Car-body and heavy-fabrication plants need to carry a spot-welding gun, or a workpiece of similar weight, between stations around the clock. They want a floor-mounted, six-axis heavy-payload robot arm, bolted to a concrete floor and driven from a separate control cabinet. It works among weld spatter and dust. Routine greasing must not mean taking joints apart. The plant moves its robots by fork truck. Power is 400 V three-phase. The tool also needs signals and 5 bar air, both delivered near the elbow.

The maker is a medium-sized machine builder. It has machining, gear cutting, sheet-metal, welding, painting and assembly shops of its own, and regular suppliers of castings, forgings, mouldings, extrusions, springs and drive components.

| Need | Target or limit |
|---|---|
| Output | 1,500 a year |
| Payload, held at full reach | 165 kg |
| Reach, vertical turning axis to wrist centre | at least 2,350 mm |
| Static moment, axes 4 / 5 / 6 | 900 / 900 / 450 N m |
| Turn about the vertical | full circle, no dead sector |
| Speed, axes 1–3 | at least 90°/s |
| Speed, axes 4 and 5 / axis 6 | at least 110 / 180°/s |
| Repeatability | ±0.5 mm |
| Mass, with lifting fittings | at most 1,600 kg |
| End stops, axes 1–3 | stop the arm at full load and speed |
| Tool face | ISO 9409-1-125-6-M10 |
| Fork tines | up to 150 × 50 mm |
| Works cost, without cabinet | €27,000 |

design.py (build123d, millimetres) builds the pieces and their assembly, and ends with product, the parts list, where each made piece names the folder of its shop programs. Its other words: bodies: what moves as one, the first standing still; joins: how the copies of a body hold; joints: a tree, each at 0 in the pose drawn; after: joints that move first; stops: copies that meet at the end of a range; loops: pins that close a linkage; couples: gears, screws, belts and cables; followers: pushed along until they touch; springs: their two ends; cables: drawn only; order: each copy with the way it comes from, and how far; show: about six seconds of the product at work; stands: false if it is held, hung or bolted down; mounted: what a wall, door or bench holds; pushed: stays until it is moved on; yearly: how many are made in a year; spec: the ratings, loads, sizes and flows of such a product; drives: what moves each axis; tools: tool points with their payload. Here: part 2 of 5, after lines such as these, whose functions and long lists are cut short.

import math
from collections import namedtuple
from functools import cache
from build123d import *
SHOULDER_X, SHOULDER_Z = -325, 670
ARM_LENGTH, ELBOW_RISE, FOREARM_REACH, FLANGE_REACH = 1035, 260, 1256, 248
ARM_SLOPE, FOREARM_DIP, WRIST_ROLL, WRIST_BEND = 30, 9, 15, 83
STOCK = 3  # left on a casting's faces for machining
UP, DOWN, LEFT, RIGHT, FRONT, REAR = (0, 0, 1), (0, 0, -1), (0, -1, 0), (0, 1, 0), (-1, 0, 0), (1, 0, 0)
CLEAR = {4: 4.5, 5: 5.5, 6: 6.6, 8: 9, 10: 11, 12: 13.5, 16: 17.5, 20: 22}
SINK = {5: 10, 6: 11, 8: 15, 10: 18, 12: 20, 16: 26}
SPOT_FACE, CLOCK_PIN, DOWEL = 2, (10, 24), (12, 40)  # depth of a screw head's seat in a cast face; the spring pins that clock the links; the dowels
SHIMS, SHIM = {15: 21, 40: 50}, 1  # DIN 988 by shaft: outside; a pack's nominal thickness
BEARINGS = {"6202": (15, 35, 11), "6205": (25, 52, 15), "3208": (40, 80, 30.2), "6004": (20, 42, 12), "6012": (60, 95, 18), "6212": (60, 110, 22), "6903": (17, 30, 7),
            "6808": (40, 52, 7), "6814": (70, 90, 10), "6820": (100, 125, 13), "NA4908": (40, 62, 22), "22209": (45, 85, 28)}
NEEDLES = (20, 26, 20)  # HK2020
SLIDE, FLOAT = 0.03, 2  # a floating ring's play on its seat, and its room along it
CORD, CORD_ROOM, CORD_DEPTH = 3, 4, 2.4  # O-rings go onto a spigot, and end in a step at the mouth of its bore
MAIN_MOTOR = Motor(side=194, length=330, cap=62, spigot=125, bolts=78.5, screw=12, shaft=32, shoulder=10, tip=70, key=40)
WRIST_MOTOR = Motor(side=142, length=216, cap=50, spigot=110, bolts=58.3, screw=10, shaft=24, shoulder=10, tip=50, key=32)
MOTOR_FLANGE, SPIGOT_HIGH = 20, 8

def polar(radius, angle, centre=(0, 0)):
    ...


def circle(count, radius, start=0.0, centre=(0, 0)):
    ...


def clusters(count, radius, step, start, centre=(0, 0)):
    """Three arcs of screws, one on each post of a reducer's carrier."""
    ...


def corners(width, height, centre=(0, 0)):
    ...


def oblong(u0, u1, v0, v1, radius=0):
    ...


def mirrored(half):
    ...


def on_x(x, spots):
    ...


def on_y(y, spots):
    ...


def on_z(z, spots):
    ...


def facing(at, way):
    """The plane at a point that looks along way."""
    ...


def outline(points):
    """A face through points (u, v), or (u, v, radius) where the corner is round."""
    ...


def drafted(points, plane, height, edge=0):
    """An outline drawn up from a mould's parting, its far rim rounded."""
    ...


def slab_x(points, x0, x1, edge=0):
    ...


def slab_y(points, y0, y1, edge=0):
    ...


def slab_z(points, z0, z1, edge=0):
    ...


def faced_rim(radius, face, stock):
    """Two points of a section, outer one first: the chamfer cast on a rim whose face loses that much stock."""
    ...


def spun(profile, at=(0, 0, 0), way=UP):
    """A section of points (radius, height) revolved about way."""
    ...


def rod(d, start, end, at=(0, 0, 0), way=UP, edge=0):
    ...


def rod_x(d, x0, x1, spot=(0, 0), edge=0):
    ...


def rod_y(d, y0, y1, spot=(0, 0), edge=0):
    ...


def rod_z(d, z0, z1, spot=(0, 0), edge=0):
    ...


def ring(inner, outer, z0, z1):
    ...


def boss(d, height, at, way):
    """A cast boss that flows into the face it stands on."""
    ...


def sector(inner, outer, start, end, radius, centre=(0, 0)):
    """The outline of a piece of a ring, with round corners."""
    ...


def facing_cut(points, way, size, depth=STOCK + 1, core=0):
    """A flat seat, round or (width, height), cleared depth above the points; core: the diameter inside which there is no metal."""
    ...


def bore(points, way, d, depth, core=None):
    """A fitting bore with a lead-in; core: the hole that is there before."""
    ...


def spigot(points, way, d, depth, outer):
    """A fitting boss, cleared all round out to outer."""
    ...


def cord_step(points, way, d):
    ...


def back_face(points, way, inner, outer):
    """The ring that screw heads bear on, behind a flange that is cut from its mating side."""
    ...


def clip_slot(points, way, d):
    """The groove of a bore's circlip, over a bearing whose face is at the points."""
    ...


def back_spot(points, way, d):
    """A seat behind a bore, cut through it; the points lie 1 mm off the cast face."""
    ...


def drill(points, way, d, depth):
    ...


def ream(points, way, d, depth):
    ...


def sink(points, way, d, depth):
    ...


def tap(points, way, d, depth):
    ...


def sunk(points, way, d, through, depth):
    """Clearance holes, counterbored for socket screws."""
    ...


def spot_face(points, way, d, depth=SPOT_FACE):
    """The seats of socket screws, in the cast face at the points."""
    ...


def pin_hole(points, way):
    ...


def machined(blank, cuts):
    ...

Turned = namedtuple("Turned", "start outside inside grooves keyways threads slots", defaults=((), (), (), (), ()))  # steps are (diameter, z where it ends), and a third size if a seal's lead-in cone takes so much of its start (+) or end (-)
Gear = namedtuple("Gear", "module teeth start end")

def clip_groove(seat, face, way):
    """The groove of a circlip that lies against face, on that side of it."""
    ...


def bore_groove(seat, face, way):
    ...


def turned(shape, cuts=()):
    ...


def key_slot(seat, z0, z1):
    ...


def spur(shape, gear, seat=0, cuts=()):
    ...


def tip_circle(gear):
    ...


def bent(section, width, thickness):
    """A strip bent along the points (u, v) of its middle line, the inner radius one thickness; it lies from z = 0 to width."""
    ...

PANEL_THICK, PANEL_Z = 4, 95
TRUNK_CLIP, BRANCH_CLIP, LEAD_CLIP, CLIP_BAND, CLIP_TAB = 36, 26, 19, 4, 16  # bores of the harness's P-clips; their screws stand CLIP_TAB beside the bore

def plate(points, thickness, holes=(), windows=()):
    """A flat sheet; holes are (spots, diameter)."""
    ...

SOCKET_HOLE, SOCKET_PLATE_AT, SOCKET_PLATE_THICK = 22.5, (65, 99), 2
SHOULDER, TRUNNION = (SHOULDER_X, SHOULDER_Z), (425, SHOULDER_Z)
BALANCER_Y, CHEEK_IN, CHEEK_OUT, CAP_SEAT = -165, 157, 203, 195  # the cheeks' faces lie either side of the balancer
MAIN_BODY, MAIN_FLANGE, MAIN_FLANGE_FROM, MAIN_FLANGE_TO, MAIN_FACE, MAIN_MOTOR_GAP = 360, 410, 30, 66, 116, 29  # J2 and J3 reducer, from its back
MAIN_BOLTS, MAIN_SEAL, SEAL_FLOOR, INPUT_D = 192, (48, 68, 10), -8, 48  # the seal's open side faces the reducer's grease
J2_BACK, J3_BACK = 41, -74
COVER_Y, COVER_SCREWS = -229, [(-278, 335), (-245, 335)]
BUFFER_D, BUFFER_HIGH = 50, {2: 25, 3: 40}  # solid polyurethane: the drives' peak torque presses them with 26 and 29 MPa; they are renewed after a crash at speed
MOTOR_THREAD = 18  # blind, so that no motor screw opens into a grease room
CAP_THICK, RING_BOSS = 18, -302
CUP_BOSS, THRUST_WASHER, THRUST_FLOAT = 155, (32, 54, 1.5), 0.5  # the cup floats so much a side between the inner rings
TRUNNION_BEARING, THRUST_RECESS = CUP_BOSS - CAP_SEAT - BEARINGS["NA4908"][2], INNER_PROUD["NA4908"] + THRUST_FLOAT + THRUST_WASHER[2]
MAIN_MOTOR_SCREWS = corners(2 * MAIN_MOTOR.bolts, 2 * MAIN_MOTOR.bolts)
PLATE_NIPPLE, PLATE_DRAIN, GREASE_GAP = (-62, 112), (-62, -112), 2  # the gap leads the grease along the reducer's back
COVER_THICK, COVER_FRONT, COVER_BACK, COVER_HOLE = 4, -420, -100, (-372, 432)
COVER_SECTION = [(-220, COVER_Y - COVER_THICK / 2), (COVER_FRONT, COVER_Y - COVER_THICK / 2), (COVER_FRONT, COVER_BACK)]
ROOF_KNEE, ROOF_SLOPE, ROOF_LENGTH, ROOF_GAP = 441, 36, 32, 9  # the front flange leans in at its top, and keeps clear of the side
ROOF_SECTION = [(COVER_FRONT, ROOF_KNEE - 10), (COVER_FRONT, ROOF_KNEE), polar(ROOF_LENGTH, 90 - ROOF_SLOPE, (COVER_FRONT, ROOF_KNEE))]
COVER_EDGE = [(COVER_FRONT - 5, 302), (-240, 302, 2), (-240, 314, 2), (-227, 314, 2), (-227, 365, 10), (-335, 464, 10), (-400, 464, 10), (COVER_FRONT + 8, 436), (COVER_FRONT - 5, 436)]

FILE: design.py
def make_cable_cover():
    with BuildPart() as cover:
        add(Pos(0, 0, 290) * bent(COVER_SECTION, 190, COVER_THICK))
        add(slab_y(COVER_EDGE, COVER_Y - 10, COVER_BACK + 10), mode=Mode.INTERSECT)
        add(Plane.XZ.offset(-COVER_BACK) * bent(ROOF_SECTION, COVER_BACK - COVER_Y - ROOF_GAP, COVER_THICK))
        add([rod_y(CLEAR[6], COVER_Y - 5, COVER_Y + 5, spot) for spot in (*COVER_SCREWS, COVER_HOLE)], mode=Mode.SUBTRACT)
    return cover.part


# ---------------------------------------------------------------- lower arm; x runs from J2 to J3
ARM_FACE, RING_IN, RING_OUT, DISC_IN, DISC_OUT, HUB_FLOOR = -268, -228, -272, J2_BACK - MAIN_FACE, -113, -228
HUB_IN, HUB, ARM_WALL = J3_BACK - MAIN_FACE, (ARM_LENGTH, 0), 11
# x, inner face, underside at the outer and at the inner face, top
ARM_ROWS = [(-10, -82, 95, 85, 194), (130, -82, 40, -10, 194), (280, -88, -32, -118, 189), (420, -108, -76, -132, 185), (600, -152, -86, -124, 181), (760, -182, -116, -130, 180), (880, -194, -158, -162, 180), (990, -196, -180, -182, 180)]
CRANK, CRANK_PIN = 180, 45
CRANK_SPOT, PIN_SCREWS, PIN_SEAT = (0, -CRANK), [(-36, 0), (36, 0)], RING_OUT + SPOT_FACE
SPACER_D, SPACER_SEAT = 54, DISC_OUT - 3
J2_POSTS, J3_POSTS, CARRIER_PILOT = 20, 60, 130
SMALL_CLUSTER, LARGE_CLUSTER = (6, 128, 12.5), (2, 97, 18)
CARRIER_PIN, CARRIER_PORT = (100, 60), (97, -32)  # radius, and angle from a post
HUB_PORT = polar(CARRIER_PORT[0], J3_POSTS + CARRIER_PORT[1], HUB)  # J3's grease goes in here, through the carrier, and out at the casing's plug
HUB_PINS = on_y(DISC_IN, [polar(CARRIER_PIN[0], J2_POSTS + CARRIER_PIN[1])]) + on_y(HUB_IN, [polar(CARRIER_PIN[0], J3_POSTS + CARRIER_PIN[1], HUB)])
HUB_SEATS = {d: on_y(DISC_OUT, clusters(*cluster, J2_POSTS)) + on_y(HUB_FLOOR, clusters(*cluster, J3_POSTS, HUB)) for d, cluster in ((12, SMALL_CLUSTER), (16, LARGE_CLUSTER))}
HUB_SPOT_FACES = [spot_face(points, LEFT, d) for d, points in HUB_SEATS.items()]
J3_LUG_ANGLE, J3_LUG_SPREAD, J3_LUG_RADIUS, J3_LUG_Y = 204, 18, 236, -158  # its buffers meet the horns of the elbow's stop plate squarely, 2 degrees past each end of J3
J3_LUG = Pos(ARM_LENGTH, J3_LUG_Y, 0) * Rot(0, -J3_LUG_ANGLE, 0)
J3_BUFFERS = [J3_LUG * Rot(flip, 0, 0) * Rot(0, -J3_LUG_SPREAD, 0) * Pos(J3_LUG_RADIUS, 0, -BUFFER_HIGH[3]) for flip in (0, 180)]
J3_LUG_PLAN = mirrored([(*polar(BUFFER_HIGH[3], J3_LUG_SPREAD - 90, polar(J3_LUG_RADIUS + side * (BUFFER_D / 2 + 2), J3_LUG_SPREAD)), 3) for side in (1, -1)])
# The harness is clipped near the J2 axis, behind a window of the outer ring, and again behind the long window
ARM_CLIP_SCREWS, ARM_CLIP_SLOPES, ARM_CLIP_ROOTS = [(89, -146, -12), (360, -178, 66)], (25, 0), (DISC_OUT + 1, -106)
ARM_CLIPS = [facing(screw_at, LEFT).location * Rot(0, 0, 180 + slope) * Pos(0, -TRUNK_CLIP / 2 - CLIP_TAB, 0) for screw_at, slope in zip(ARM_CLIP_SCREWS, ARM_CLIP_SLOPES)]
J2_PORT = polar(CARRIER_PORT[0], J2_POSTS + 120 + CARRIER_PORT[1])  # J2's grease goes in at the motor plate, through the carrier, and out here
ARM_BOSSES = [(156, 153), (415, 153), (590, 153), (420, -58), (590, -58), (835, -92), (875, 148)]
WINDOW_SCREWS = [(242, 122), (412, 122), (592, 122), (242, 30), (416, -16), (586, -16)]
CLAMP_X, CLAMP_SCREWS, BOX_SPOT = 765, (-32, 98), (281, 32)
LINER_PEGS = (-8, 74)  # two tongues of the clamp's liner sit in the arm
STOP_HOLES = [polar(174, a, HUB) for a in range(-135, 136, 15)]
STOP_PADS = ((63, 122), (-142, -67))
LUG_ANGLE = 41
LUG_RIB, LUG_RIB_XS = [(-80, 40), (-80, 200), (-240, 200)], (200, 230)  # it ties the inner wall to the top behind the J2 lug
RING_WEB = [(180, -80), (197, -25, 40), (290, -25), (290, 10), (180, 10)]  # the outer ring flows into the beam's underside, where the balancer's pull goes over
RING_HOLES, RING_STEP, PAD_XS, PAD_ZS = [polar(182, a) for a in range(165, 241, 15)], 106, (672, 708), (-16, 116)  # the outer ring stands proud of the beam as far as its step
BALANCER_SPAN = Vector(*polar(CRANK, ARM_SLOPE - 90, SHOULDER)) - Vector(*TRUNNION)
BALANCER_TILT = math.degrees(math.atan2(-BALANCER_SPAN.Y, -BALANCER_SPAN.X))
ARM = Pos(SHOULDER_X, 0, SHOULDER_Z) * Rot(0, -ARM_SLOPE, 0)
BALANCER = Pos(TRUNNION[0], BALANCER_Y, TRUNNION[1]) * Rot(0, -BALANCER_TILT, 0)
ARM_CUTS = [
    facing_cut([(0, DISC_IN, 0)], RIGHT, 400, core=110), bore([(0, DISC_IN, 0)], RIGHT, CARRIER_PILOT, 8),
    drill(on_y(DISC_IN, clusters(*SMALL_CLUSTER, J2_POSTS)), RIGHT, CLEAR[12], 40), drill(on_y(DISC_IN, clusters(*LARGE_CLUSTER, J2_POSTS)), RIGHT, CLEAR[16], 40),
    facing_cut(on_y(HUB_IN, [HUB]), RIGHT, 384, core=110), bore(on_y(HUB_IN, [HUB]), RIGHT, CARRIER_PILOT, 8),
    drill(on_y(HUB_IN, clusters(*SMALL_CLUSTER, J3_POSTS, HUB)), RIGHT, CLEAR[12], 40), drill(on_y(HUB_IN, clusters(*LARGE_CLUSTER, J3_POSTS, HUB)), RIGHT, CLEAR[16], 40),
    pin_hole(HUB_PINS, RIGHT), bore(on_y(DISC_IN, [CRANK_SPOT]), RIGHT, CRANK_PIN, DISC_IN - SPACER_SEAT + STOCK + 2), back_spot(on_y(SPACER_SEAT - STOCK - 1, [CRANK_SPOT]), RIGHT, SPACER_D + 6),
    sink(on_y(RING_OUT, [CRANK_SPOT]), LEFT, 110, SPOT_FACE), bore(on_y(PIN_SEAT, [CRANK_SPOT]), LEFT, CRANK_PIN + 10, 44), tap(on_y(PIN_SEAT, [(u, v - CRANK) for u, v in PIN_SCREWS]), LEFT, 8, 16),
    *HUB_SPOT_FACES, *[tap([tuple(buffer.position)], tuple(Plane(buffer).z_dir), 10, 16) for buffer in J3_BUFFERS],
    tap(ARM_CLIP_SCREWS, LEFT, 8, 16), tap(on_y(DISC_IN, [J2_PORT]), RIGHT, 12, DISC_IN - DISC_OUT + 1),
    facing_cut([(0, RING_BOSS, 0)], LEFT, 150), bore([(0, RING_BOSS, 0)], LEFT, 110, 22, 90),
    tap(on_y(RING_OUT - 4, RING_HOLES[:1]), LEFT, 8, 14), tap(on_y(RING_OUT, RING_HOLES[1:]), LEFT, 8, 14),
    sink(on_y(RING_OUT - 6, STOP_HOLES), LEFT, SINK[12], 16), tap(on_y(RING_OUT + 10, STOP_HOLES), LEFT, 12, 22),
    tap(on_y(ARM_FACE - 10, ARM_BOSSES), LEFT, 10, 14), tap(on_y(ARM_FACE - 4, WINDOW_SCREWS), LEFT, 6, 17),
    tap(on_y(ARM_FACE - 4, [(CLAMP_X, z) for z in CLAMP_SCREWS] + [(BOX_SPOT[0] - 31, BOX_SPOT[1] + dz) for dz in (14, 40)]), LEFT, 6, 17),
    sink([(CLAMP_X, ARM_FACE - 4, z) for z in LINER_PEGS], LEFT, 22, 4),
    tap(on_y(ARM_FACE - 4, [(x, z) for x in PAD_XS for z in PAD_ZS]), LEFT, 8, 17), tap(on_y(HUB_FLOOR - 14, [HUB_PORT]), LEFT, 6, 54)]


def arm_beam(wall):
    """The arm's outer skin, or with wall the room inside it."""
    sections = []
    for x, inner, low, deep, top in ARM_ROWS:
        round_, fall = 16 - wall * 0.7, (low - deep) / (inner - ARM_FACE)  # the room's floor runs parallel to the sloping underside
        points = [(ARM_FACE + wall, low + wall, round_), (inner - wall, deep + wall * (1 + 2 * fall), round_), (inner - wall, top - wall, round_), (ARM_FACE + wall, top - wall, round_)]
        sections.append((Plane.YZ.offset(x - (x < 0) * wall) * outline(points)).outer_wire())
    return Solid.make_loft(sections)


def outer_ring_casting():
    """Its rim runs on into the beam's top edge, and its face steps down into the beam's."""
    with BuildPart() as rim:
        add([rod_y(400, RING_OUT, RING_IN, edge=6), slab_y([(0, 150), (RING_STEP + 30, 130), (RING_STEP + 30, 193), (0, 198)], RING_OUT, ARM_FACE + 20, 6)])
        add(slab_z([(RING_STEP - 3, RING_OUT - 1), (RING_STEP + 12, ARM_FACE + 0.5), (210, ARM_FACE + 0.5), (210, RING_OUT - 1)], 0, 210), mode=Mode.SUBTRACT)
        add(slab_y(sector(78, 152, 172, 246, 10), RING_OUT - 10, RING_OUT + 8, 4), mode=Mode.SUBTRACT)
        add(rod_y(32, RING_OUT - 4, RING_OUT + 16, RING_HOLES[0], 3))
    return rim.part

def lower_arm_casting():
    # Room for the balancer, and for its front cap's lug while the J2 buffer gives
    swing = lambda grow: [ARM.inverse() * BALANCER * room for room in (rod_x(2 * (160 + grow), -480 - grow, 100), rod_x(2 * (38 + grow), -492 - grow, grow - 396, (98, 134), 20))]
    with BuildPart() as room:
        add(arm_beam(ARM_WALL))
        add([*swing(ARM_WALL), rod_y(372, -300, -150, HUB), J3_LUG * slab_y(oblong(J3_LUG_RADIUS - 8, J3_LUG_RADIUS + 8, -75, 60, 6), -120, 0)], mode=Mode.SUBTRACT)  # a rib backs the J3 lug
        add(slab_x(LUG_RIB, *LUG_RIB_XS, 5), mode=Mode.SUBTRACT)
    with BuildPart() as arm:
        add(arm_beam(0))
        add(slab_y([(20, -190), (330, -120, 30), (330, 150), (20, 150)], DISC_OUT + 2, DISC_IN - 11))  # web of the inner cheek
        add(slab_y(RING_WEB, ARM_FACE + 1, RING_IN - 1, 4))
        add(rod_y(380, RING_OUT, HUB_IN + STOCK, HUB, 5))
        add([slab_y(sector(160, 198, *pad, 5, HUB), RING_OUT - 6, HUB_IN - 30, 3) for pad in STOP_PADS])
        add(slab_y([(222, -2, 20), (330, -34, 40), (625, -34, 15), (625, 140, 15), (222, 140, 20)], ARM_FACE - 4, ARM_FACE + 6, 2))  # frame of the window
        add(slab_y(oblong(CLAMP_X - 30, CLAMP_X + 30, -48, 114, 8), ARM_FACE - 4, ARM_FACE + 6, 2))
        add([slab_y(oblong(PAD_XS[0] - 62, PAD_XS[1] + 40, z - 13, z + 13, 8), ARM_FACE - 4, ARM_FACE + 6, 2) for z in PAD_ZS])
        add([boss(40, 10, (x, ARM_FACE, z), LEFT) for x, z in ARM_BOSSES])
        add(Rot(0, -LUG_ANGLE, 0) * slab_y([(250, -40, 6), (326, -26, 8), (326, 26, 8), (250, 40, 6)], -125, 0, 5))  # J2 stop lug
        add(J3_LUG * slab_y(J3_LUG_PLAN, -42, BUFFER_D / 2))
        add(swing(0), mode=Mode.SUBTRACT)
        add([room.part, slab_y(oblong(-20, 70, 50, 125), RING_IN, DISC_OUT)], mode=Mode.SUBTRACT)  # the underside is open round the J2 axis, for the harness
        add([rod_y(390, DISC_OUT, DISC_IN + STOCK, edge=2), outer_ring_casting()])
        add([rod_y(104, DISC_OUT - 1, DISC_IN - 1, CRANK_SPOT, 3), rod_y(SPACER_D + 1, SPACER_SEAT - STOCK, DISC_OUT, CRANK_SPOT), rod_y(104, RING_OUT + 0.5, RING_IN + 1, CRANK_SPOT, 3)])
        add(rod_y(140, RING_BOSS - STOCK, RING_IN + 12, edge=4))
        add([slab_y(sector(74, 160 if post < 2 else 146, J2_POSTS + 120 * post - 38, J2_POSTS + 120 * post + 38, 12), RING_OUT - 20, DISC_OUT) for post in range(3)], mode=Mode.SUBTRACT)  # windows to the screws
        add([slab_y(sector(66, 147, J3_POSTS + 120 * post - 47, J3_POSTS + 120 * post + 47, 14, HUB), RING_OUT - 30, HUB_FLOOR, 6) for post in range(3)], mode=Mode.SUBTRACT)
        add(spun([(0, RING_OUT - 1), (54, RING_OUT - 1), (50, RING_OUT + 12, 6), (0, RING_OUT + 12)], (ARM_LENGTH, 0, 0), RIGHT), mode=Mode.SUBTRACT)
        add(spun([(152, RING_OUT - 10), (159, RING_OUT - 10), (159, RING_OUT + 3), (152, RING_OUT + 3)], (ARM_LENGTH, 0, 0), RIGHT), mode=Mode.SUBTRACT)
        add(rod_y(30, HUB_FLOOR - 14, HUB_FLOOR + 5, HUB_PORT, 3))
        add([spun([(0, 0), (11, 0, 1), (11 + (root - at[1]) / 16, root - at[1]), (0, root - at[1])], at, RIGHT) for at, root in zip(ARM_CLIP_SCREWS, ARM_CLIP_ROOTS)])  # posts of the clips
        add([slab_y(window, ARM_FACE - 20, ARM_FACE + 25) for window in (
            [(265, 50, 10), (655, 42, 20), (655, 112, 20), (445, 116, 12), (428, 102, 12), (396, 102, 12), (379, 116, 12), (265, 116, 14)],
            [(268, 34, 6), (330, -12, 20), (398, -6, 10), (408, 32, 10)], [(438, 30, 10), (442, -10, 12), (568, -10, 12), (574, 27, 10)])], mode=Mode.SUBTRACT)
        add([rod_y(CARRIER_PILOT - 2 * STOCK, y - 16, y + 10, spot, 4) for y, spot in ((DISC_IN, (0, 0)), (HUB_IN, HUB))], mode=Mode.SUBTRACT)
        add([rod_y(90, RING_BOSS - 10, RING_BOSS + 28), rod_y(104, RING_BOSS - 10, RING_BOSS + 19), rod_y(CRANK_PIN - 6, SPACER_SEAT - 5, 0, CRANK_SPOT), rod_y(CRANK_PIN + 4, RING_OUT - 5, RING_IN + 5, CRANK_SPOT)], mode=Mode.SUBTRACT)
    return arm.part


def make_lower_arm():
    return machined(lower_arm_casting(), ARM_CUTS)


CLAMP_WIDTH, CLAMP_HIGH, CLAMP_THICK, LINER_THICK, SLEEVE_D, SLEEVE_SPOT = 56, 74, 2, 20, 62, (33, 36)
LINER_EYE, LINER_SQUEEZE, J2_SLEEVE_D = 34, 1.5, 40  # the bundle is 35 across
CLAMP_SECTION = [(CLAMP_SCREWS[0] - 12, 1), (CLAMP_SCREWS[0] + 14, 1), (CLAMP_SCREWS[0] + 14, CLAMP_HIGH), (CLAMP_SCREWS[1] - 14, CLAMP_HIGH), (CLAMP_SCREWS[1] - 14, 1), (CLAMP_SCREWS[1] + 12, 1)]


def make_harness_clamp():
    with BuildPart() as clamp:
        add(Plane.XZ.offset(-CLAMP_WIDTH / 2) * bent(CLAMP_SECTION, CLAMP_WIDTH, CLAMP_THICK))
        add([rod_z(CLEAR[6], -1, 4, (x, 0)) for x in CLAMP_SCREWS], mode=Mode.SUBTRACT)
    return clamp.part


def make_clamp_liner():
    """A rubber block that is slit to go round the bundle, between its two sleeves; the clamp presses it shut."""
    left, right, top, (x, y) = CLAMP_SECTION[1][0] + CLAMP_THICK / 2, CLAMP_SECTION[3][0] - CLAMP_THICK / 2, CLAMP_HIGH - CLAMP_THICK / 2 + LINER_SQUEEZE, SLEEVE_SPOT
    tongues = [(peg + u, v) for peg in LINER_PEGS for u, v in ((-4, 0), (-4, -3), (4, -3), (4, 0))]
    return plate([(left, 0), *tongues, (right, 0), (right, top, 3), (left, top, 3)], LINER_THICK, [([SLEEVE_SPOT], LINER_EYE)], [oblong(x - 0.5, x + 0.5, -1, y)])


# ---------------------------------------------------------------- balancer; z runs from the trunnions toward the crank pin
PIN_REACH = BALANCER_SPAN.length
CUP_MOUTH, TUBE_FROM, TUBE_TO, TUBE_D, TUBE_WALL, CAP_OUT, CAP_TOP = 98, 90, 425, 267, 6, 447, 449
TIE_ANGLES = (37, 143, 217, 323)
TIE_RODS, ROD_D, BUSH_D, BUSH_FROM = [polar(158, a) for a in TIE_ANGLES], 40, 50, 375
BUSH_FLANGE, BUSH_SCREWS, SPRING_SPIGOT, SPRING_STEP = 5, circle(4, 33, 45), (134, 8), (184, 6)  # spigots, step and the cap's rim centre the springs
BUSH_NIPPLE, BUSH_GROOVE, WIPER = (35, 0), CAP_OUT - 8, (ROD_D, 48, 4)  # grease goes by a pocket in the cap and a cross hole to a groove in the bush
CUP_END, CUP_FLOOR, LIFTING_BOSS = -126, -108, (-166, 0, 60)
COLLAR = [(154, 66, 30), (163, 94, 14), (135, 130, 14), (36, 153, 120)]  # a quarter of the band that carries the tie rods' lugs
CUP_BORE, PISTON_D = 246, 230  # bush and eye guide the piston: it stays 8 clear of the cored bore, where play, sag and the core's shift take 3.5
EYE_SHANK, EYE_WIDTH, ROD_LENGTH = 92, 44, 615
PISTON_FACE = PIN_REACH - ROD_LENGTH
SPRINGS = {"Outer spring": (236, 25, 8), "Inner spring": (174, 19, 11.5)}  # outside diameter, wire, working coils; one left-handed, one right-handed
# Together 81 N/mm: 18 kN with the arm upright, 32 kN and 5700 N m at full reach. The wire, 54SiCr6 hardened and tempered, works between 470 and 830 MPa; it is shot-peened and preset, and its closed ends are ground flat
SPRING_FREE = 690
SPRING_FITTED = {"Outer spring": TUBE_TO - PISTON_FACE, "Inner spring": TUBE_TO - PISTON_FACE - SPRING_STEP[1]}
CUP_CUTS = [
    bore([(0, 0, CUP_MOUTH)], UP, TUBE_D + 1, CUP_MOUTH - TUBE_FROM, CUP_BORE), tap(on_z(CUP_MOUTH, TIE_RODS), UP, 20, 34),
    tap([LIFTING_BOSS], FRONT, 12, 20), tap([(0, 0, CUP_END)], DOWN, 20, CUP_FLOOR - CUP_END + 1),  # for a lifting eye, and for the jacking screw that holds the springs while the balancer is fitted or taken off
    *[cut for way in (LEFT, RIGHT) for at in [[(0, way[1] * CUP_BOSS, 0)]] for cut in (facing_cut(at, way, 110), bore(at, way, 62, 22, 0), sink([(0, way[1] * (CUP_BOSS - 22), 0)], way, THRUST_WASHER[1] + 0.6, THRUST_RECESS))]]
FRONT_CAP_CUTS = [
    spigot([(0, 0, TUBE_TO - 6)], DOWN, TUBE_D - 2 * TUBE_WALL - 2.2, 6, 290), sink([(0, 0, CAP_TOP)], UP, 90, CAP_TOP - CAP_OUT), bore([(0, 0, CAP_OUT)], UP, BUSH_D, CAP_OUT - BUSH_FROM - 3, 42),
    sink(on_z(CAP_TOP, TIE_RODS), UP, 38, CAP_TOP - CAP_OUT), drill(on_z(CAP_OUT, TIE_RODS), UP, CLEAR[20], 22), tap(on_z(CAP_OUT, BUSH_SCREWS), UP, 5, 10), sink([(BUSH_NIPPLE[0] - 4, 0, CAP_OUT)], UP, 16, 12)]
GUIDE_BUSH = Turned(BUSH_FROM + 4, [(BUSH_D - 0.08, CAP_OUT), (84, CAP_OUT + BUSH_FLANGE)], [(ROD_D, CAP_OUT + BUSH_FLANGE - WIPER[2]), (WIPER[1], CAP_OUT + BUSH_FLANGE)], slots=[(ROD_D + 3, BUSH_GROOVE - 3, BUSH_GROOVE + 3)])
GUIDE_BUSH_CUTS = [drill(on_z(CAP_OUT + BUSH_FLANGE, BUSH_SCREWS), UP, CLEAR[5], BUSH_FLANGE + 1), tap(on_z(CAP_OUT + BUSH_FLANGE, [BUSH_NIPPLE]), UP, 6, BUSH_FLANGE + 1), drill([(BUSH_D / 2, 0, BUSH_GROOVE)], REAR, 3, 6)]
ROD_THREAD, ROD_TAIL, ROD_NECK, ROD_TIP = 33, -57, ROD_LENGTH - EYE_SHANK - 24, ROD_LENGTH - EYE_SHANK + 35
PISTON_ROD = Turned(ROD_TAIL, [(ROD_THREAD, 0), (ROD_D - 0.1, ROD_NECK), (ROD_THREAD, ROD_TIP)], grooves=[(30, -5, 0), (30, ROD_NECK, ROD_NECK + 5)], threads=[(ROD_TAIL, -5), (ROD_NECK + 5, ROD_TIP)])
PISTON_ROD_CUTS = [drill([(ROD_D / 2, 0, 34)], REAR, 12, ROD_D + 1)]  # a bar through it holds the rod while the piston's nut is tightened
PISTON = Turned(-25, [(PISTON_D, 0), SPRING_STEP, (SPRING_SPIGOT[0], SPRING_STEP[1] + SPRING_SPIGOT[1])], [(ROD_THREAD + 0.5, 0), (ROD_D + 2, SPRING_STEP[1] + SPRING_SPIGOT[1])])
PIN_FLANGE, EYE_BEARING = 8, [BALANCER_Y - PIN_SEAT + side * BEARINGS["22209"][2] / 2 for side in (-1, 1)]
# The eye's inner ring lies between the pin's shoulder and a spacer, which backs it against the arm's inner disc while the pin is driven in. The spacer's flange is captive behind the bearing.
CRANK_PIN_SHAPE = Turned(-PIN_FLANGE, [(92, 0), (CRANK_PIN + 9.96, EYE_BEARING[0]), (CRANK_PIN, EYE_BEARING[1] + 6, -2), (CRANK_PIN - SLIDE, DISC_IN - PIN_SEAT - 7, -6), (CRANK_PIN - 4, DISC_IN - PIN_SEAT - 6)])
SPACER_FLANGE, SPACER_FLOAT, EYE_RECESS, EYE_CORE = 74, 0.2, 4, 62
CRANK_SPACER = Turned(EYE_BEARING[1], [(SPACER_D, EYE_BEARING[1] + 1), (SPACER_FLANGE, EYE_BEARING[1] + EYE_RECESS - 1), (SPACER_D, SPACER_SEAT - PIN_SEAT - SPACER_FLOAT)], [(CRANK_PIN + 0.3, SPACER_SEAT - PIN_SEAT - SPACER_FLOAT)])
CRANK_PIN_CUTS = [drill(on_z(-PIN_FLANGE, PIN_SCREWS), DOWN, CLEAR[8], PIN_FLANGE + 1)]
EYE_CLIP = BEARINGS["22209"][2] / 2
ROD_END_CUTS = [bore([(0, 0, EYE_WIDTH / 2)], UP, 85, EYE_WIDTH / 2 + EYE_CLIP, EYE_CORE), sink([(0, 0, -EYE_CLIP)], UP, SPACER_FLANGE + 2, EYE_RECESS),
                clip_slot([(0, 0, EYE_CLIP)], UP, 85), facing_cut([(EYE_SHANK, 0, 0)], REAR, 70), tap([(EYE_SHANK, 0, 0)], REAR, ROD_THREAD, 38)]


def balancer_cup_casting():
    with BuildPart() as cup:
        revolve(Plane.XZ * outline([(0, CUP_END), (110, CUP_END + 2, 200), (146, -112, 16), (150, 40), (0, 40)]), Axis.Z)
        add(slab_z(mirrored([*COLLAR, *((-u, *rest) for u, *rest in reversed(COLLAR))]), 24, CUP_MOUTH, 3))
        add(rod_y(96, -CUP_BOSS - STOCK, CUP_BOSS + STOCK, edge=2))
        add(rod_x(34, LIFTING_BOSS[0], -130, LIFTING_BOSS[1:], 3))
        add(spun([(0, CUP_FLOOR), (CUP_BORE / 2, CUP_FLOOR + 6, 14), (CUP_BORE / 2, 110), (0, 110)]), mode=Mode.SUBTRACT)
    return cup.part


def make_balancer_cup():
    return machined(balancer_cup_casting(), CUP_CUTS)


def make_balancer_tube():
    with BuildPart() as tube:
        with BuildSketch(Plane.XY.offset(TUBE_FROM)):
            Circle(TUBE_D / 2)
            Circle(TUBE_D / 2 - TUBE_WALL, mode=Mode.SUBTRACT)
        extrude(amount=TUBE_TO - TUBE_FROM)
    return tube.part


def front_cap_casting():
    with BuildPart() as cap:
        revolve(Plane.XZ * outline([(23, BUSH_FROM), (36, BUSH_FROM, 3), (40, TUBE_TO - SPRING_SPIGOT[1], 6), (SPRING_SPIGOT[0] / 2 - 1, TUBE_TO - SPRING_SPIGOT[1], 2), (SPRING_SPIGOT[0] / 2, TUBE_TO),
                                    (119, TUBE_TO), (120, TUBE_TO - 6), (130, TUBE_TO - 6), (130.5, TUBE_TO - STOCK), (137, TUBE_TO - STOCK), (138, CAP_TOP), (21, CAP_TOP)]), Axis.Z)
        add([Rot(0, 0, a) * drafted([(120, -26), (176, -16, 11), (176, 16, 11), (120, 26)], facing((0, 0, CAP_TOP), DOWN), CAP_TOP - TUBE_TO - 2) for a in TIE_ANGLES])
    return cap.part


def make_balancer_front_cap():
    return machined(front_cap_casting(), FRONT_CAP_CUTS)


def make_guide_bush():
    return turned(GUIDE_BUSH, GUIDE_BUSH_CUTS)


def make_piston_rod():
    return turned(PISTON_ROD, PISTON_ROD_CUTS)


def make_piston():
    return turned(PISTON)


def coil(name):
    outer, wire, _ = SPRINGS[name]
    with BuildPart() as spring:
        with BuildSketch():
            Circle(outer / 2)
            Circle(outer / 2 - wire, mode=Mode.SUBTRACT)
        extrude(amount=SPRING_FITTED[name])
    return spring.part


def make_outer_spring():
    return coil("Outer spring")


def make_inner_spring():
    return coil("Inner spring")


def rod_end_casting():
    with BuildPart() as eye:
        add(drafted([(20, -46), (EYE_SHANK + STOCK, -26), (EYE_SHANK + STOCK, 26), (20, 46)], Plane.XY, EYE_WIDTH / 2 + 3, 5))
        add(spun([(0, 0), (49, 0), (51, EYE_WIDTH), (0, EYE_WIDTH)]), mode=Mode.SUBTRACT)
        revolve(Plane.XZ * outline([(EYE_CORE / 2, 0), (56, 0), (55, EYE_WIDTH / 2, 4), (EYE_CORE / 2 + 1, EYE_WIDTH / 2)]), Axis.Z)
        mirror(about=Plane.XY)
    return eye.part


def make_rod_end():
    return machined(rod_end_casting(), ROD_END_CUTS)


def make_crank_pin():
    return turned(CRANK_PIN_SHAPE, CRANK_PIN_CUTS)


def make_crank_spacer():
    return turned(CRANK_SPACER)


# ---------------------------------------------------------------- elbow casing; -x runs along the forearm
MOTOR_WALL, CASING_FRONT, FORE_AXIS = -150, -322, (0, ELBOW_RISE)
WRIST_MODULE, WRIST_TEETH = 2, {4: (26, 76), 5: (26, 76), 6: (35, 67)}  # pinion, wheel
PINION_REACH = WRIST_MODULE * sum(WRIST_TEETH[4]) / 2
PINION_POCKETS, PINION_BOSSES = {4: (70, 111), 5: (70, 83), 6: (82, 80)}, {4: 128, 5: 102, 6: 102}  # across and deep, from the motors' faces; each pocket ends inside its boss
WRIST_MOTOR_SPOTS = {axis: polar(PINION_REACH, angle, FORE_AXIS) for axis, angle in ((4, 135), (5, 45), (6, -45))}
WRIST_MOTOR_SCREWS = corners(2 * WRIST_MOTOR.bolts, 2 * WRIST_MOTOR.bolts)
FORE_PILOT, FORE_SPIGOT, FORE_BOLTS = 180, 29, 131
FORE_SCREWS = circle(16, FORE_BOLTS, 11.25)
J3_SEAT, J3_MOTOR_SEAT, CASING_RIGHT, DUCT_FACE, BOX_FRONT = J3_BACK - MAIN_FLANGE_FROM, J3_BACK + MAIN_MOTOR_GAP, 138, -160, -321
TOOL_PLATE_AT, TOOL_SOCKETS = (40, 22), [(15, 24), (15, -24), (-35, 0)]
TOOL_PLATE_SCREWS = corners(136, 116)
CASING_NIPPLES, J3_DRAIN = [(-205, 335), (-215, 190)], (0, J3_MOTOR_SEAT - 8, -135)  # the lower nipple comes out to let the gear room's old grease go
DUCT_WINDOW, DUCT_LINER, DUCT_EYE = (-288, -226, 204, 292), 10, (-257, 234)
ELBOW_CLIP = (-138, -125, 200)
WALL_PADS, LEAD_GUARD_SCREWS, LEAD_GUARD_THICK = [(-164, 376), (-164, 144)], [(-184, 78), (-184, -2)], 2  # the guard keeps hands and hoses off the leads behind the casing
STOP_PLATE_ANGLES, STOP_PLATE_THICK = range(105, 196, 15), 35  # it lies under these screws of the J3 reducer
STOP_PLATE_CUTS = [drill(on_z(STOP_PLATE_THICK, [polar(MAIN_BOLTS, a) for a in STOP_PLATE_ANGLES]), UP, CLEAR[12], STOP_PLATE_THICK + 1)]
CASING_CUTS = [
    facing_cut([(CASING_FRONT, *FORE_AXIS)], FRONT, 304, core=160), bore([(CASING_FRONT, *FORE_AXIS)], FRONT, FORE_PILOT, FORE_SPIGOT + 3, 172), cord_step([(CASING_FRONT, *FORE_AXIS)], FRONT, FORE_PILOT),
    tap(on_x(CASING_FRONT, [(u, ELBOW_RISE + v) for u, v in FORE_SCREWS]), FRONT, 12, 26), tap(on_x(BOX_FRONT, [(TOOL_PLATE_AT[0] + u, TOOL_PLATE_AT[1] + v) for u, v in TOOL_PLATE_SCREWS]), FRONT, 6, 16),
    facing_cut([(MOTOR_WALL, 0, 334)], REAR, (340, 190)), facing_cut([(MOTOR_WALL, 76, 190)], REAR, (190, 190)),
    bore(on_x(MOTOR_WALL, WRIST_MOTOR_SPOTS.values()), REAR, WRIST_MOTOR.spigot, SPIGOT_HIGH + 1, 70), cord_step(on_x(MOTOR_WALL, WRIST_MOTOR_SPOTS.values()), REAR, WRIST_MOTOR.spigot),
    tap([(MOTOR_WALL, y + u, z + v) for y, z in WRIST_MOTOR_SPOTS.values() for u, v in WRIST_MOTOR_SCREWS], REAR, 10, 18),
    facing_cut([(0, J3_SEAT, 0)], LEFT, 420, 12, 340), bore([(0, J3_SEAT, 0)], LEFT, MAIN_BODY, MAIN_FLANGE_FROM + 1), cord_step([(0, J3_SEAT, 0)], LEFT, MAIN_BODY), tap(on_y(J3_SEAT, circle(24, MAIN_BOLTS)), LEFT, 12, 32),
    tap(on_y(DUCT_FACE, [(-296, 325), (-178, 328), (-200, 295), (-205, 218), (-180, 200), (-299, 288), (-299, 208)]), LEFT, 6, 8),
    facing_cut([(0, J3_MOTOR_SEAT, 0)], RIGHT, (216, 216)), bore([(0, J3_MOTOR_SEAT, 0)], RIGHT, MAIN_MOTOR.spigot, SPIGOT_HIGH + 1, 54), cord_step([(0, J3_MOTOR_SEAT, 0)], RIGHT, MAIN_MOTOR.spigot),
    bore([(0, J3_MOTOR_SEAT - SPIGOT_HIGH - 1, 0)], RIGHT, MAIN_SEAL[1], 12, 54), tap(on_y(J3_MOTOR_SEAT, MAIN_MOTOR_SCREWS), RIGHT, 12, MOTOR_THREAD), tap([J3_DRAIN], RIGHT, 12, 21),
    tap(on_y(CASING_RIGHT + 5, [(x, z) for x in (-275, -205) for z in (78, -32)]), RIGHT, 10, 18), tap(on_y(CASING_RIGHT + 5, [(x, z) for x in (-252, -184) for z in (78, -32)]), RIGHT, 6, 12), tap(on_y(150, CASING_NIPPLES), RIGHT, 6, 46),
    tap(on_y(CASING_RIGHT + 5, LEAD_GUARD_SCREWS[1:]), RIGHT, 6, 12), tap(on_y(152, WALL_PADS), RIGHT, 6, 10),
    tap([(-215, 0, 430)], UP, 10, 16), tap([(-303, 0, 422)], UP, 8, 14), tap([(ELBOW_CLIP[0], ELBOW_CLIP[1] + TRUNK_CLIP / 2 + CLIP_TAB, ELBOW_CLIP[2])], UP, 8, 15),
    pin_hole([(CASING_FRONT, FORE_BOLTS, ELBOW_RISE)], FRONT)]


def elbow_casing_casting():
    with BuildPart() as casing:
        add(spun([(0, CASING_FRONT - STOCK), *faced_rim(148, CASING_FRONT, -STOCK)[::-1], (148, -290, 5), (132, -284, 6), (134, -170), (0, -170)], (0, *FORE_AXIS), REAR))
        add(slab_x([(-148, 190, 10), (-148, 408, 14), (148, 408, 14), (148, 112, 14), (-100, 112, 5), (-100, 190, 5)], -176, MOTOR_WALL - 3, 2))
        add(slab_x([(-145, 259, 12), (-145, 405, 14), (145, 405, 14), (145, 115, 14), (-1, 115, 12), (-1, 259, 8)], -170, MOTOR_WALL + STOCK))  # seat of the wrist motors
        add([rod_x(128, MOTOR_WALL - PINION_BOSSES[axis], -170, spot, 22) for axis, spot in WRIST_MOTOR_SPOTS.items()])
        add(slab_y([(BOX_FRONT, -58, 10), (-100, -150, 8), (-100, -128, 8), (-160, -70, 20), (-160, 250, 10), (BOX_FRONT, 250, 10)], -98, CASING_RIGHT, 7))
        add(slab_y([(-200, -85), (-90, -185), (0, 0), (-60, 200), (-200, 186)], -96, J3_MOTOR_SEAT - 9))
        add(spun([(0, J3_SEAT - STOCK), *faced_rim(209, J3_SEAT, -STOCK)[::-1], (209, J3_MOTOR_SEAT - 16, 10), (160, J3_MOTOR_SEAT - 8, 20), (0, J3_MOTOR_SEAT - 8)], way=RIGHT))
        add(slab_y([(*c, 18) for c in corners(196, 196)], J3_MOTOR_SEAT - 15, J3_MOTOR_SEAT + STOCK))
        add(slab_y(oblong(-310, -161, 186, 346, 8), DUCT_FACE, -60, 4))  # harness duct
        add(slab_z(oblong(-170, ELBOW_CLIP[0] + 13, -138, -76, 6), ELBOW_CLIP[2] - 20, ELBOW_CLIP[2]))  # ledge of the harness's clip
        add([slab_y(oblong(-298, -172, z - 14, z + 14, 13), CASING_RIGHT - 8, CASING_RIGHT + 5, 2) for z in (78, -32)])
        add([rod_y(28, 90, 150, spot, 3) for spot in CASING_NIPPLES] + [rod_z(28, 370, 430, (-215, 0), 3), slab_z(oblong(-319, -284, -22, 22, 8), 380, 422, 3), slab_z(oblong(-252, -168, -26, 26, 10), 370, 414, 4)])
        add([slab_y(oblong(x - 10, x + 10, z - 14, z + 14, 4), 140, 152, 1.5) for x, z in WALL_PADS] + [rod_y(26, CASING_RIGHT - 8, CASING_RIGHT + 5, LEAD_GUARD_SCREWS[1], 2)])
        add([rod_x(28, -188, -170, (y + WRIST_MOTOR.bolts, z + v), 7) for y, z in (WRIST_MOTOR_SPOTS[5], WRIST_MOTOR_SPOTS[6]) for v in (-WRIST_MOTOR.bolts, WRIST_MOTOR.bolts)])  # bosses behind the motors' screws
        add([rod_x(172, -330, -177, FORE_AXIS), rod_x(22, -180, -172, FORE_AXIS)], mode=Mode.SUBTRACT)  # gear room
        add([room for axis, (d, depth) in PINION_POCKETS.items() for spot in [WRIST_MOTOR_SPOTS[axis]]
             for room in (rod_x(d, MOTOR_WALL - depth, -140, spot), rod_x(44, MOTOR_WALL - PINIONS[axis].end - 15, -140, spot))], mode=Mode.SUBTRACT)  # for the pinions, and for their washers and screws
        add(slab_y([(-302, -46, 8), (-140, -110), (-140, 98), (-190, 98, 8), (-190, 112, 6), (-302, 112, 8)], -38, CASING_RIGHT - 14), mode=Mode.SUBTRACT)
        add([slab_y(oblong(-288, -190, 90, 236, 8), -38, CASING_RIGHT - 14) - rod_x(200, -300, -180, FORE_AXIS) - rod_x(132, -246, -180, WRIST_MOTOR_SPOTS[6]),
             slab_y(oblong(-302, -224, -30, 150, 8), -84, -30)], mode=Mode.SUBTRACT)
        add(slab_x([(*c, 10) for c in corners(116, 96, TOOL_PLATE_AT)], -330, -295), mode=Mode.SUBTRACT)
        add([slab_y(oblong(*DUCT_WINDOW, 8), DUCT_FACE - 5, -112), slab_x(oblong(-149, -100, 200, 256, 8), -280, -140)], mode=Mode.SUBTRACT)
        add([rod_y(MAIN_BODY - 6, -120, J3_BACK + GREASE_GAP), rod_y(54, -90, 0)], mode=Mode.SUBTRACT)
    return casing.part


def make_elbow_casing():
    return machined(elbow_casing_casting(), CASING_CUTS)


def make_duct_liner():
    """A slit rubber plate that keeps the harness off the window's cast edges."""
    (x0, x1, z0, z1), (x, z) = DUCT_WINDOW, DUCT_EYE
    return plate(oblong(x0 - 0.4, x1 + 0.4, z0 - 0.4, z1 + 0.4, 8.4), DUCT_LINER, [([DUCT_EYE], TRUNK_CLIP + 4)], [oblong(x - 1, x + 1, z, z1 + 2)])


def make_lead_guard():
    return plate([(-194, 90, 3), (-194, -14, 3), (-164, -42, 3), (-144, -42, 3), (-144, 90, 3)], LEAD_GUARD_THICK, [(LEAD_GUARD_SCREWS, CLEAR[6])])


def stop_plate_blank():
    """An arc under seven screws, with a horn for a buffer at each end."""
    first, last, tip = STOP_PLATE_ANGLES[0], STOP_PLATE_ANGLES[-1], J3_LUG_RADIUS + BUFFER_D / 3
    with BuildPart() as stop:
        add(ring(MAIN_BODY + 3, MAIN_FLANGE + 6, 0, STOP_PLATE_THICK))
        add([slab_z([polar(MAIN_BOLTS, end), (*polar(tip, end), 4), (*polar(tip, end + 7 * way), 10), polar(MAIN_BOLTS + 4, end + 25 * way)], 0, STOP_PLATE_THICK) for end, way in ((first, 1), (last, -1))])
        add(slab_z([(0, 0), *(polar(400, angle) for angle in (first - 4, (first + last) / 2, last + 4))], 0, STOP_PLATE_THICK), mode=Mode.INTERSECT)
    return stop.part


def make_j3_stop_plate():
    return machined(stop_plate_blank(), STOP_PLATE_CUTS)


def make_tool_plate():
    return plate(oblong(-77, 77, -67, 67, 5), PANEL_THICK, [(TOOL_PLATE_SCREWS, CLEAR[6]), (TOOL_SOCKETS, SOCKET_HOLE)])


# ---------------------------------------------------------------- forearm and shafts; z runs forward from the wrist motors' faces
FORE_ROOT, FORE_TIP, FORE_FLANGE, WRIST_CENTRE, TUBE_R = MOTOR_WALL - CASING_FRONT, 742, 21, FOREARM_REACH + MOTOR_WALL, 80
FORE_COLLARS, FORE_BOSSES, J4_CASE_SCREWS, J4_PILOT = (272, 612), (355, 547), circle(12, 126, 15), 200
WHEELS = {axis: Gear(WRIST_MODULE, WRIST_TEETH[axis][1], start, start + 20) for axis, start in ((4, 86), (5, 58), (6, 30))}
PINIONS = {axis: Gear(WRIST_MODULE, WRIST_TEETH[axis][0], wheel.start - 2, wheel.end + 2) for axis, wheel in WHEELS.items()}
WHEEL_SEATS, WHEEL_HUBS = {4: 60, 5: 40, 6: 17}, {4: (76, 150), 5: (45, 80), 6: (21, 53)}
WHEEL_BLANKS = {axis: Turned(wheel.start, [(tip_circle(wheel), wheel.end), WHEEL_HUBS[axis]], [(WHEEL_SEATS[axis], WHEEL_HUBS[axis][1])]) for axis, wheel in WHEELS.items()}

PINION_BLANKS = {axis: Turned(WRIST_MOTOR.shoulder, [(38, gear.start), (tip_circle(gear), gear.end)], [(WRIST_MOTOR.shaft, gear.end)]) for axis, gear in PINIONS.items()}
# Each mitre gear lies between two packs of shims; shims are changed from one to the other to set its contact and its backlash, 0.05 to 0.1.
Mitre = namedtuple("Mitre", "teeth face seat hub back front key")  # back, front and the key's ends are measured from the apex
MITRE_MODULE, LARGE_MITRE, SMALL_MITRE = 2.5, Mitre(30, 14, 40, 56, 58, 33, (39, 57)), Mitre(18, 10, 15, 26, 43, 18, (19.5, 41.5))
FORE_NIPPLE, J4_SEAL = 690, (65, 85, 10)  # a web and a seal keep the J4 grease out of the tube
TUBE_SEAL, ADAPTER_SEAL, J4_TIP, ADAPTER_ROOM = (45, 55, 7), (45, 62, 8), 776, 826  # two seals on the J5 shaft close that grease in toward the J4 tube and toward the wrist
J4_BEARINGS, J4_SEAL_AT, TRACK_GRIND = (150, 696), 676, 0.1  # the rear bearing locates the shaft, which floats in the front one
J4_SHAFT = Turned(80, [(60, J4_BEARINGS[0] + 18), (J4_SEAL[0], J4_SEAL_AT - 10), (J4_SEAL[0] - TRACK_GRIND, J4_BEARINGS[1] - FLOAT, -7), (60 - SLIDE, J4_TIP)], [(52 + SLIDE, 87 + FLOAT), (48, J4_TIP - TUBE_SEAL[2]), (TUBE_SEAL[1], J4_TIP)],
                  [clip_groove(60, WHEELS[4].start, -1)], [(60, 98, 138), (60, 722, 762)])


def behind(*distances):
    """Places along the shafts, from their distances behind the wrist centre."""
    return [WRIST_CENTRE - d for d in distances]


# The two inner shafts are located at the wrist, by short ends that carry the mitre gears on bearings of their own; their rear bearings float.
J5_NOSE_BEARING, NEEDLES_AT, J6_NOSE_BEARING, J5_MOUTH, J5_TIP, J6_SEAM = behind(89.2, 65, 112, 160, 126, 140)
J5_SOCKET, J5_END_D, J6_BAR, J6_SOCKET = 44, 60, 19, (12, 20)
J5_TUBE = TUBE_SEAL[0]
J5_SHAFT = Turned(53, [(40, 87), (J5_TUBE - 2, 89), (J5_TUBE, J4_TIP - 16, 5), (J5_TUBE - TRACK_GRIND, J5_MOUTH), (J5_SOCKET - 0.1, J5_TIP)], [(30 + SLIDE, 60 + FLOAT), (26, J5_TIP)],
                  [clip_groove(40, WHEELS[5].start, -1)], [(40, 62, 80), (J5_SOCKET, J5_MOUTH + 3, J5_TIP - 3)])
J5_SHAFT_END = Turned(J5_MOUTH, [(J5_END_D, J5_NOSE_BEARING), (LARGE_MITRE.seat, WRIST_CENTRE - 27)],
                      [(J5_SOCKET, J6_NOSE_BEARING - 6), (42, J6_NOSE_BEARING + 12), (34, J6_NOSE_BEARING + 14), (NEEDLES[1], NEEDLES_AT + NEEDLES[2]), (SMALL_MITRE.hub + 1, WRIST_CENTRE - 27)],
                      [clip_groove(LARGE_MITRE.seat, WRIST_CENTRE - LARGE_MITRE.front + SHIM, 1)], [(LARGE_MITRE.seat, *behind(*LARGE_MITRE.key[::-1]))],
                      slots=[(J5_SOCKET + 7, J5_TIP + 2, J6_NOSE_BEARING - 6), bore_groove(42, J6_NOSE_BEARING, -1)])
J5_END_CUTS = [tap([(*polar(J5_END_D / 2, a), (J5_MOUTH + J5_TIP) / 2)], (*polar(1, a), 0), 8, (J5_END_D - J5_SOCKET) / 2 + 1) for a in (90, 180)]
J6_SHAFT = Turned(25, [(17, 60), (J6_BAR, J6_SEAM), (J6_SOCKET[0] + 0.03, J6_SEAM + J6_SOCKET[1] - 1)], (), [clip_groove(17, WHEELS[6].start, -1)], [(17, 31.5, 51.5)])
J6_SHAFT_END = Turned(J6_SEAM, [(J6_BAR, J6_NOSE_BEARING - 5), (20, J6_NOSE_BEARING + 12), (24, NEEDLES_AT - 2), (NEEDLES[0], WRIST_CENTRE - SMALL_MITRE.back - SHIM), (SMALL_MITRE.seat, WRIST_CENTRE - 14)], (),
                      [clip_groove(20, J6_NOSE_BEARING, -1), clip_groove(SMALL_MITRE.seat, WRIST_CENTRE - SMALL_MITRE.front + SHIM, 1)], [(SMALL_MITRE.seat, *behind(*SMALL_MITRE.key[::-1]))])
J6_END_CUTS = [ream([(0, 0, J6_SEAM)], DOWN, *J6_SOCKET)]
FORE_END, FORE_BOSS = FORE_ROOT - FORE_SPIGOT, J4_BEARINGS[1] + 18
FOREARM_CUTS = [
    spigot([(0, 0, FORE_END)], DOWN, FORE_PILOT - 0.2, FORE_SPIGOT, 310), bore([(0, 0, FORE_END)], DOWN, 95, J4_BEARINGS[0] + 18 - FORE_END, 86), clip_slot([(0, 0, J4_BEARINGS[0])], DOWN, 95),
    back_face([(0, 0, FORE_ROOT + FORE_FLANGE)], DOWN, 234, 300), facing_cut([(0, 0, FORE_TIP)], UP, 290, core=180), bore([(0, 0, FORE_TIP)], UP, J4_PILOT, 22), cord_step([(0, 0, FORE_TIP)], UP, J4_PILOT),
    bore([(0, 0, FORE_BOSS)], UP, 95, 18), bore([(0, 0, J4_BEARINGS[1])], UP, J4_SEAL[1], J4_BEARINGS[1] - J4_SEAL_AT),
    drill(on_z(FORE_ROOT, FORE_SCREWS), DOWN, CLEAR[12], FORE_FLANGE + 3), pin_hole([(FORE_BOLTS, 0, FORE_ROOT)], DOWN),
    tap(on_z(FORE_TIP, J4_CASE_SCREWS), UP, 10, 22),
    tap([(0, -TUBE_R - 19, z) for z in FORE_BOSSES], LEFT, 10, 16), tap([(120, 0, FORE_NIPPLE)], REAR, 6, 44)]


def forearm_casting():
    collars = [p for z in FORE_COLLARS for p in ((TUBE_R, z - 17, 6), (TUBE_R + 6, z - 10, 8), (TUBE_R + 6, z + 10, 8), (TUBE_R, z + 17, 6))]
    hollows = [p for z in FORE_COLLARS[::-1] for p in ((TUBE_R - 10, z + 13, 8), (TUBE_R - 4, z + 6, 6), (TUBE_R - 4, z - 6, 6), (TUBE_R - 10, z - 13, 8))]  # the core follows the collars, so that the wall stays even
    front, seat, web = FORE_ROOT + FORE_FLANGE + SPOT_FACE, J4_BEARINGS[1] + STOCK, J4_SEAL_AT - 6
    with BuildPart() as forearm:
        revolve(Plane.XZ * outline([(43, FORE_END), (93, FORE_END), (93, FORE_ROOT - STOCK), (147, FORE_ROOT - STOCK), *faced_rim(147, FORE_ROOT + FORE_FLANGE, SPOT_FACE), (TUBE_R, front, 38), *collars,
                                    (TUBE_R, 662, 40), (118, 696, 20), (137, 702, 6), *faced_rim(137, FORE_TIP, STOCK), (97, FORE_TIP + STOCK), (97, 706, 15), (86, web + 14, 4), (59, web + 14, 4), (58, FORE_BOSS, 3),
                                    (44.5, FORE_BOSS), (44.5, seat), (J4_SEAL[1] / 2 - STOCK, seat), (J4_SEAL[1] / 2 - STOCK, web), (TUBE_R - 10, web, 6), *hollows, (TUBE_R - 10, 205, 15), (43, 180, 8)]), Axis.Z)
        add([rod(28, TUBE_R - 6, TUBE_R + 19, (0, 0, z), LEFT, 3) for z in FORE_BOSSES] + [rod(24, 92, 120, (0, 0, FORE_NIPPLE), REAR, 2)])
    return forearm.part


def make_forearm():
    return machined(forearm_casting(), FOREARM_CUTS)


def make_j4_shaft():
    return turned(J4_SHAFT)


def make_j5_shaft():
    return turned(J5_SHAFT)


def make_j5_shaft_end():
    with BuildPart() as end:
        add(turned(J5_SHAFT_END, J5_END_CUTS))
        add(key_slot(J5_SOCKET, J5_MOUTH - 1, J5_TIP + 3), mode=Mode.SUBTRACT)
    return end.part


def make_j6_shaft():
    return turned(J6_SHAFT)


def make_j6_shaft_end():
    return turned(J6_SHAFT_END, J6_END_CUTS)


def make_j4_wheel():
    return spur(WHEEL_BLANKS[4], WHEELS[4], WHEEL_SEATS[4])


def make_j5_wheel():
    return spur(WHEEL_BLANKS[5], WHEELS[5], WHEEL_SEATS[5])


def make_j6_wheel():
    return spur(WHEEL_BLANKS[6], WHEELS[6], WHEEL_SEATS[6])


def make_j4_pinion():
    return spur(PINION_BLANKS[4], PINIONS[4], WRIST_MOTOR.shaft)


def make_j5_pinion():
    return spur(PINION_BLANKS[5], PINIONS[5], WRIST_MOTOR.shaft)


def make_j6_pinion():
    return spur(PINION_BLANKS[6], PINIONS[6], WRIST_MOTOR.shaft)


ADAPTER_FROM, ADAPTER_TO, CARTRIDGE_D, CARTRIDGE_FLANGE = FORE_TIP + 63, 853, 90, 120
ADAPTER_BOLTS, WRIST_BOLTS = 77, 102
ADAPTER_SCREWS, WRIST_SCREWS = circle(12, ADAPTER_BOLTS, 15), circle(16, WRIST_BOLTS, 11.25)
J4_OUTLET = (0, 117, ADAPTER_ROOM - 8)  # J4's grease goes in at the forearm, through the carrier, and out under the adapter
J4_ADAPTER = Turned(ADAPTER_FROM, [(2 * J4_OUTLET[1], ADAPTER_TO)],
                    [(100, ADAPTER_ROOM), (ADAPTER_SEAL[1], ADAPTER_ROOM + ADAPTER_SEAL[2]), (52, ADAPTER_TO - 8), (CARTRIDGE_FLANGE, ADAPTER_TO - CORD_DEPTH), (CARTRIDGE_FLANGE + 2 * CORD_ROOM, ADAPTER_TO)])
J4_ADAPTER_CUTS = [*sunk(on_z(ADAPTER_TO, ADAPTER_SCREWS), UP, 10, 49, 16), tap(on_z(ADAPTER_TO, WRIST_SCREWS), UP, 10, 24),
                   pin_hole([(WRIST_BOLTS, 0, ADAPTER_TO)], UP), pin_hole([(ADAPTER_BOLTS, 0, ADAPTER_FROM)], DOWN), tap([J4_OUTLET], RIGHT, 12, 16), drill([J4_OUTLET], RIGHT, 8, 70)]
CARTRIDGE_CLIP = J5_NOSE_BEARING + BEARINGS["3208"][2]
CARTRIDGE = Turned(ADAPTER_TO - 8, [(CARTRIDGE_FLANGE - 0.06, ADAPTER_TO), (CARTRIDGE_D - 0.04, ADAPTER_TO + 30), (CARTRIDGE_D - 1, CARTRIDGE_CLIP + 7)], [(74, J5_NOSE_BEARING), (80, CARTRIDGE_CLIP + 7)],
                   slots=[bore_groove(80, CARTRIDGE_CLIP, 1)])


def make_j4_adapter():
    return turned(J4_ADAPTER, J4_ADAPTER_CUTS)


def make_pinion_cartridge():
    return turned(CARTRIDGE)


# ---------------------------------------------------------------- wrist; the origin is the wrist centre, y the J5 axis
WRIST_BACK, WRIST_FLANGE, NECK, DISC_FACE, DISC_THICK, J5_PILOT, J5_FACE = WRIST_CENTRE - ADAPTER_TO, 16, 57, 72, 22, 150, 124
J5_BOLTS = 80
J5_CASE_SCREWS, J5_OUT_SCREWS = circle(16, 122, 11.25), clusters(6, J5_BOLTS, 12.5, 180)
GEAR_SIDE, GEAR_FLOOR, COVER_SEAT, J6_SEAT, BLOCK_BACK = -66, -90, -120, -172, -138
TRANSFER = Gear(2, 32, 93, 113)
IDLER_X = -TRANSFER.module * TRANSFER.teeth
CROSS_X = 2 * IDLER_X
CHEEK_SCREWS, CHEEK_THICK, J6_PILOT, J6_CASE_SCREWS = [(-156, z) for z in (-72, -30, 0, 30, 72)], 24, 120, circle(8, 93, 22.5)
GASKET_THICK, GASKET_GAP, CROSS_BORE, CROSS_BEARINGS, OUTBOARD_BEARING, BEARING_TOP = 1.5, 1.2, 50, (44, 70), 75, 85
OUTBOARD_SEAL, OUTBOARD_CORE, OUTBOARD_LIP, SPIGOT_ROOT = (70, 85, 8), 78, -63, -60  # a shaft seal behind the open outboard bearing closes the hand's grease in
CHEEK_DOWELS, CHEEK_HOLES = [(-156, z) for z in (-51, 51)], [(-132, z) for z in (-50, 50)]
OUT_SINK, CHEEK_SINK, PLUG_SINK, DOWEL_IN_CHEEK = 9.6, 12, 4, 17
IDLER_ROOT, IDLER_BEARING, J5_DRAIN = (20, 20), TRANSFER.start + 4, (60, 0, -NECK - 1)
HAND_BOSS = (-120, -98)
LID_SCREWS, LID_PLUGS, LID_THICK = mirrored([(26, 63), (-72, 69), (-158, 64)]), [(0, 38), (0, -38), (-150, 0)], 11
WRIST_BODY_CUTS = [
    facing_cut([(WRIST_BACK, 0, 0)], REAR, 244, core=70), bore([(WRIST_BACK, 0, 0)], REAR, CARTRIDGE_D, 36), cord_step([(WRIST_BACK, 0, 0)], REAR, CARTRIDGE_D), drill(on_x(WRIST_BACK, WRIST_SCREWS), REAR, CLEAR[10], WRIST_FLANGE + 3),
    back_face([(WRIST_BACK - WRIST_FLANGE, 0, 0)], REAR, 184, 240), drill([(WRIST_BACK, WRIST_BOLTS, 0)], REAR, CLOCK_PIN[0], WRIST_FLANGE + 3), tap([J5_DRAIN], DOWN, 12, 15),
    facing_cut([(0, DISC_FACE, 0)], RIGHT, 278, core=80), bore([(0, DISC_FACE, 0)], RIGHT, J5_PILOT, SPIGOT_HIGH + 1, 90), cord_step([(0, DISC_FACE, 0)], RIGHT, J5_PILOT), tap(on_y(DISC_FACE, J5_CASE_SCREWS), RIGHT, 8, DISC_THICK + 1),
    spigot([(0, GEAR_FLOOR, 0)], LEFT, OUTBOARD_SEAL[0], SPIGOT_ROOT - GEAR_FLOOR, 110), sink([(0, GEAR_FLOOR, 0)], LEFT, CROSS_BORE, 58), bore([(0, GEAR_FLOOR, 0)], LEFT, 52, -GEAR_FLOOR - CROSS_BEARINGS[0], CROSS_BORE), clip_slot([(0, -BEARING_TOP, 0)], LEFT, 52)]
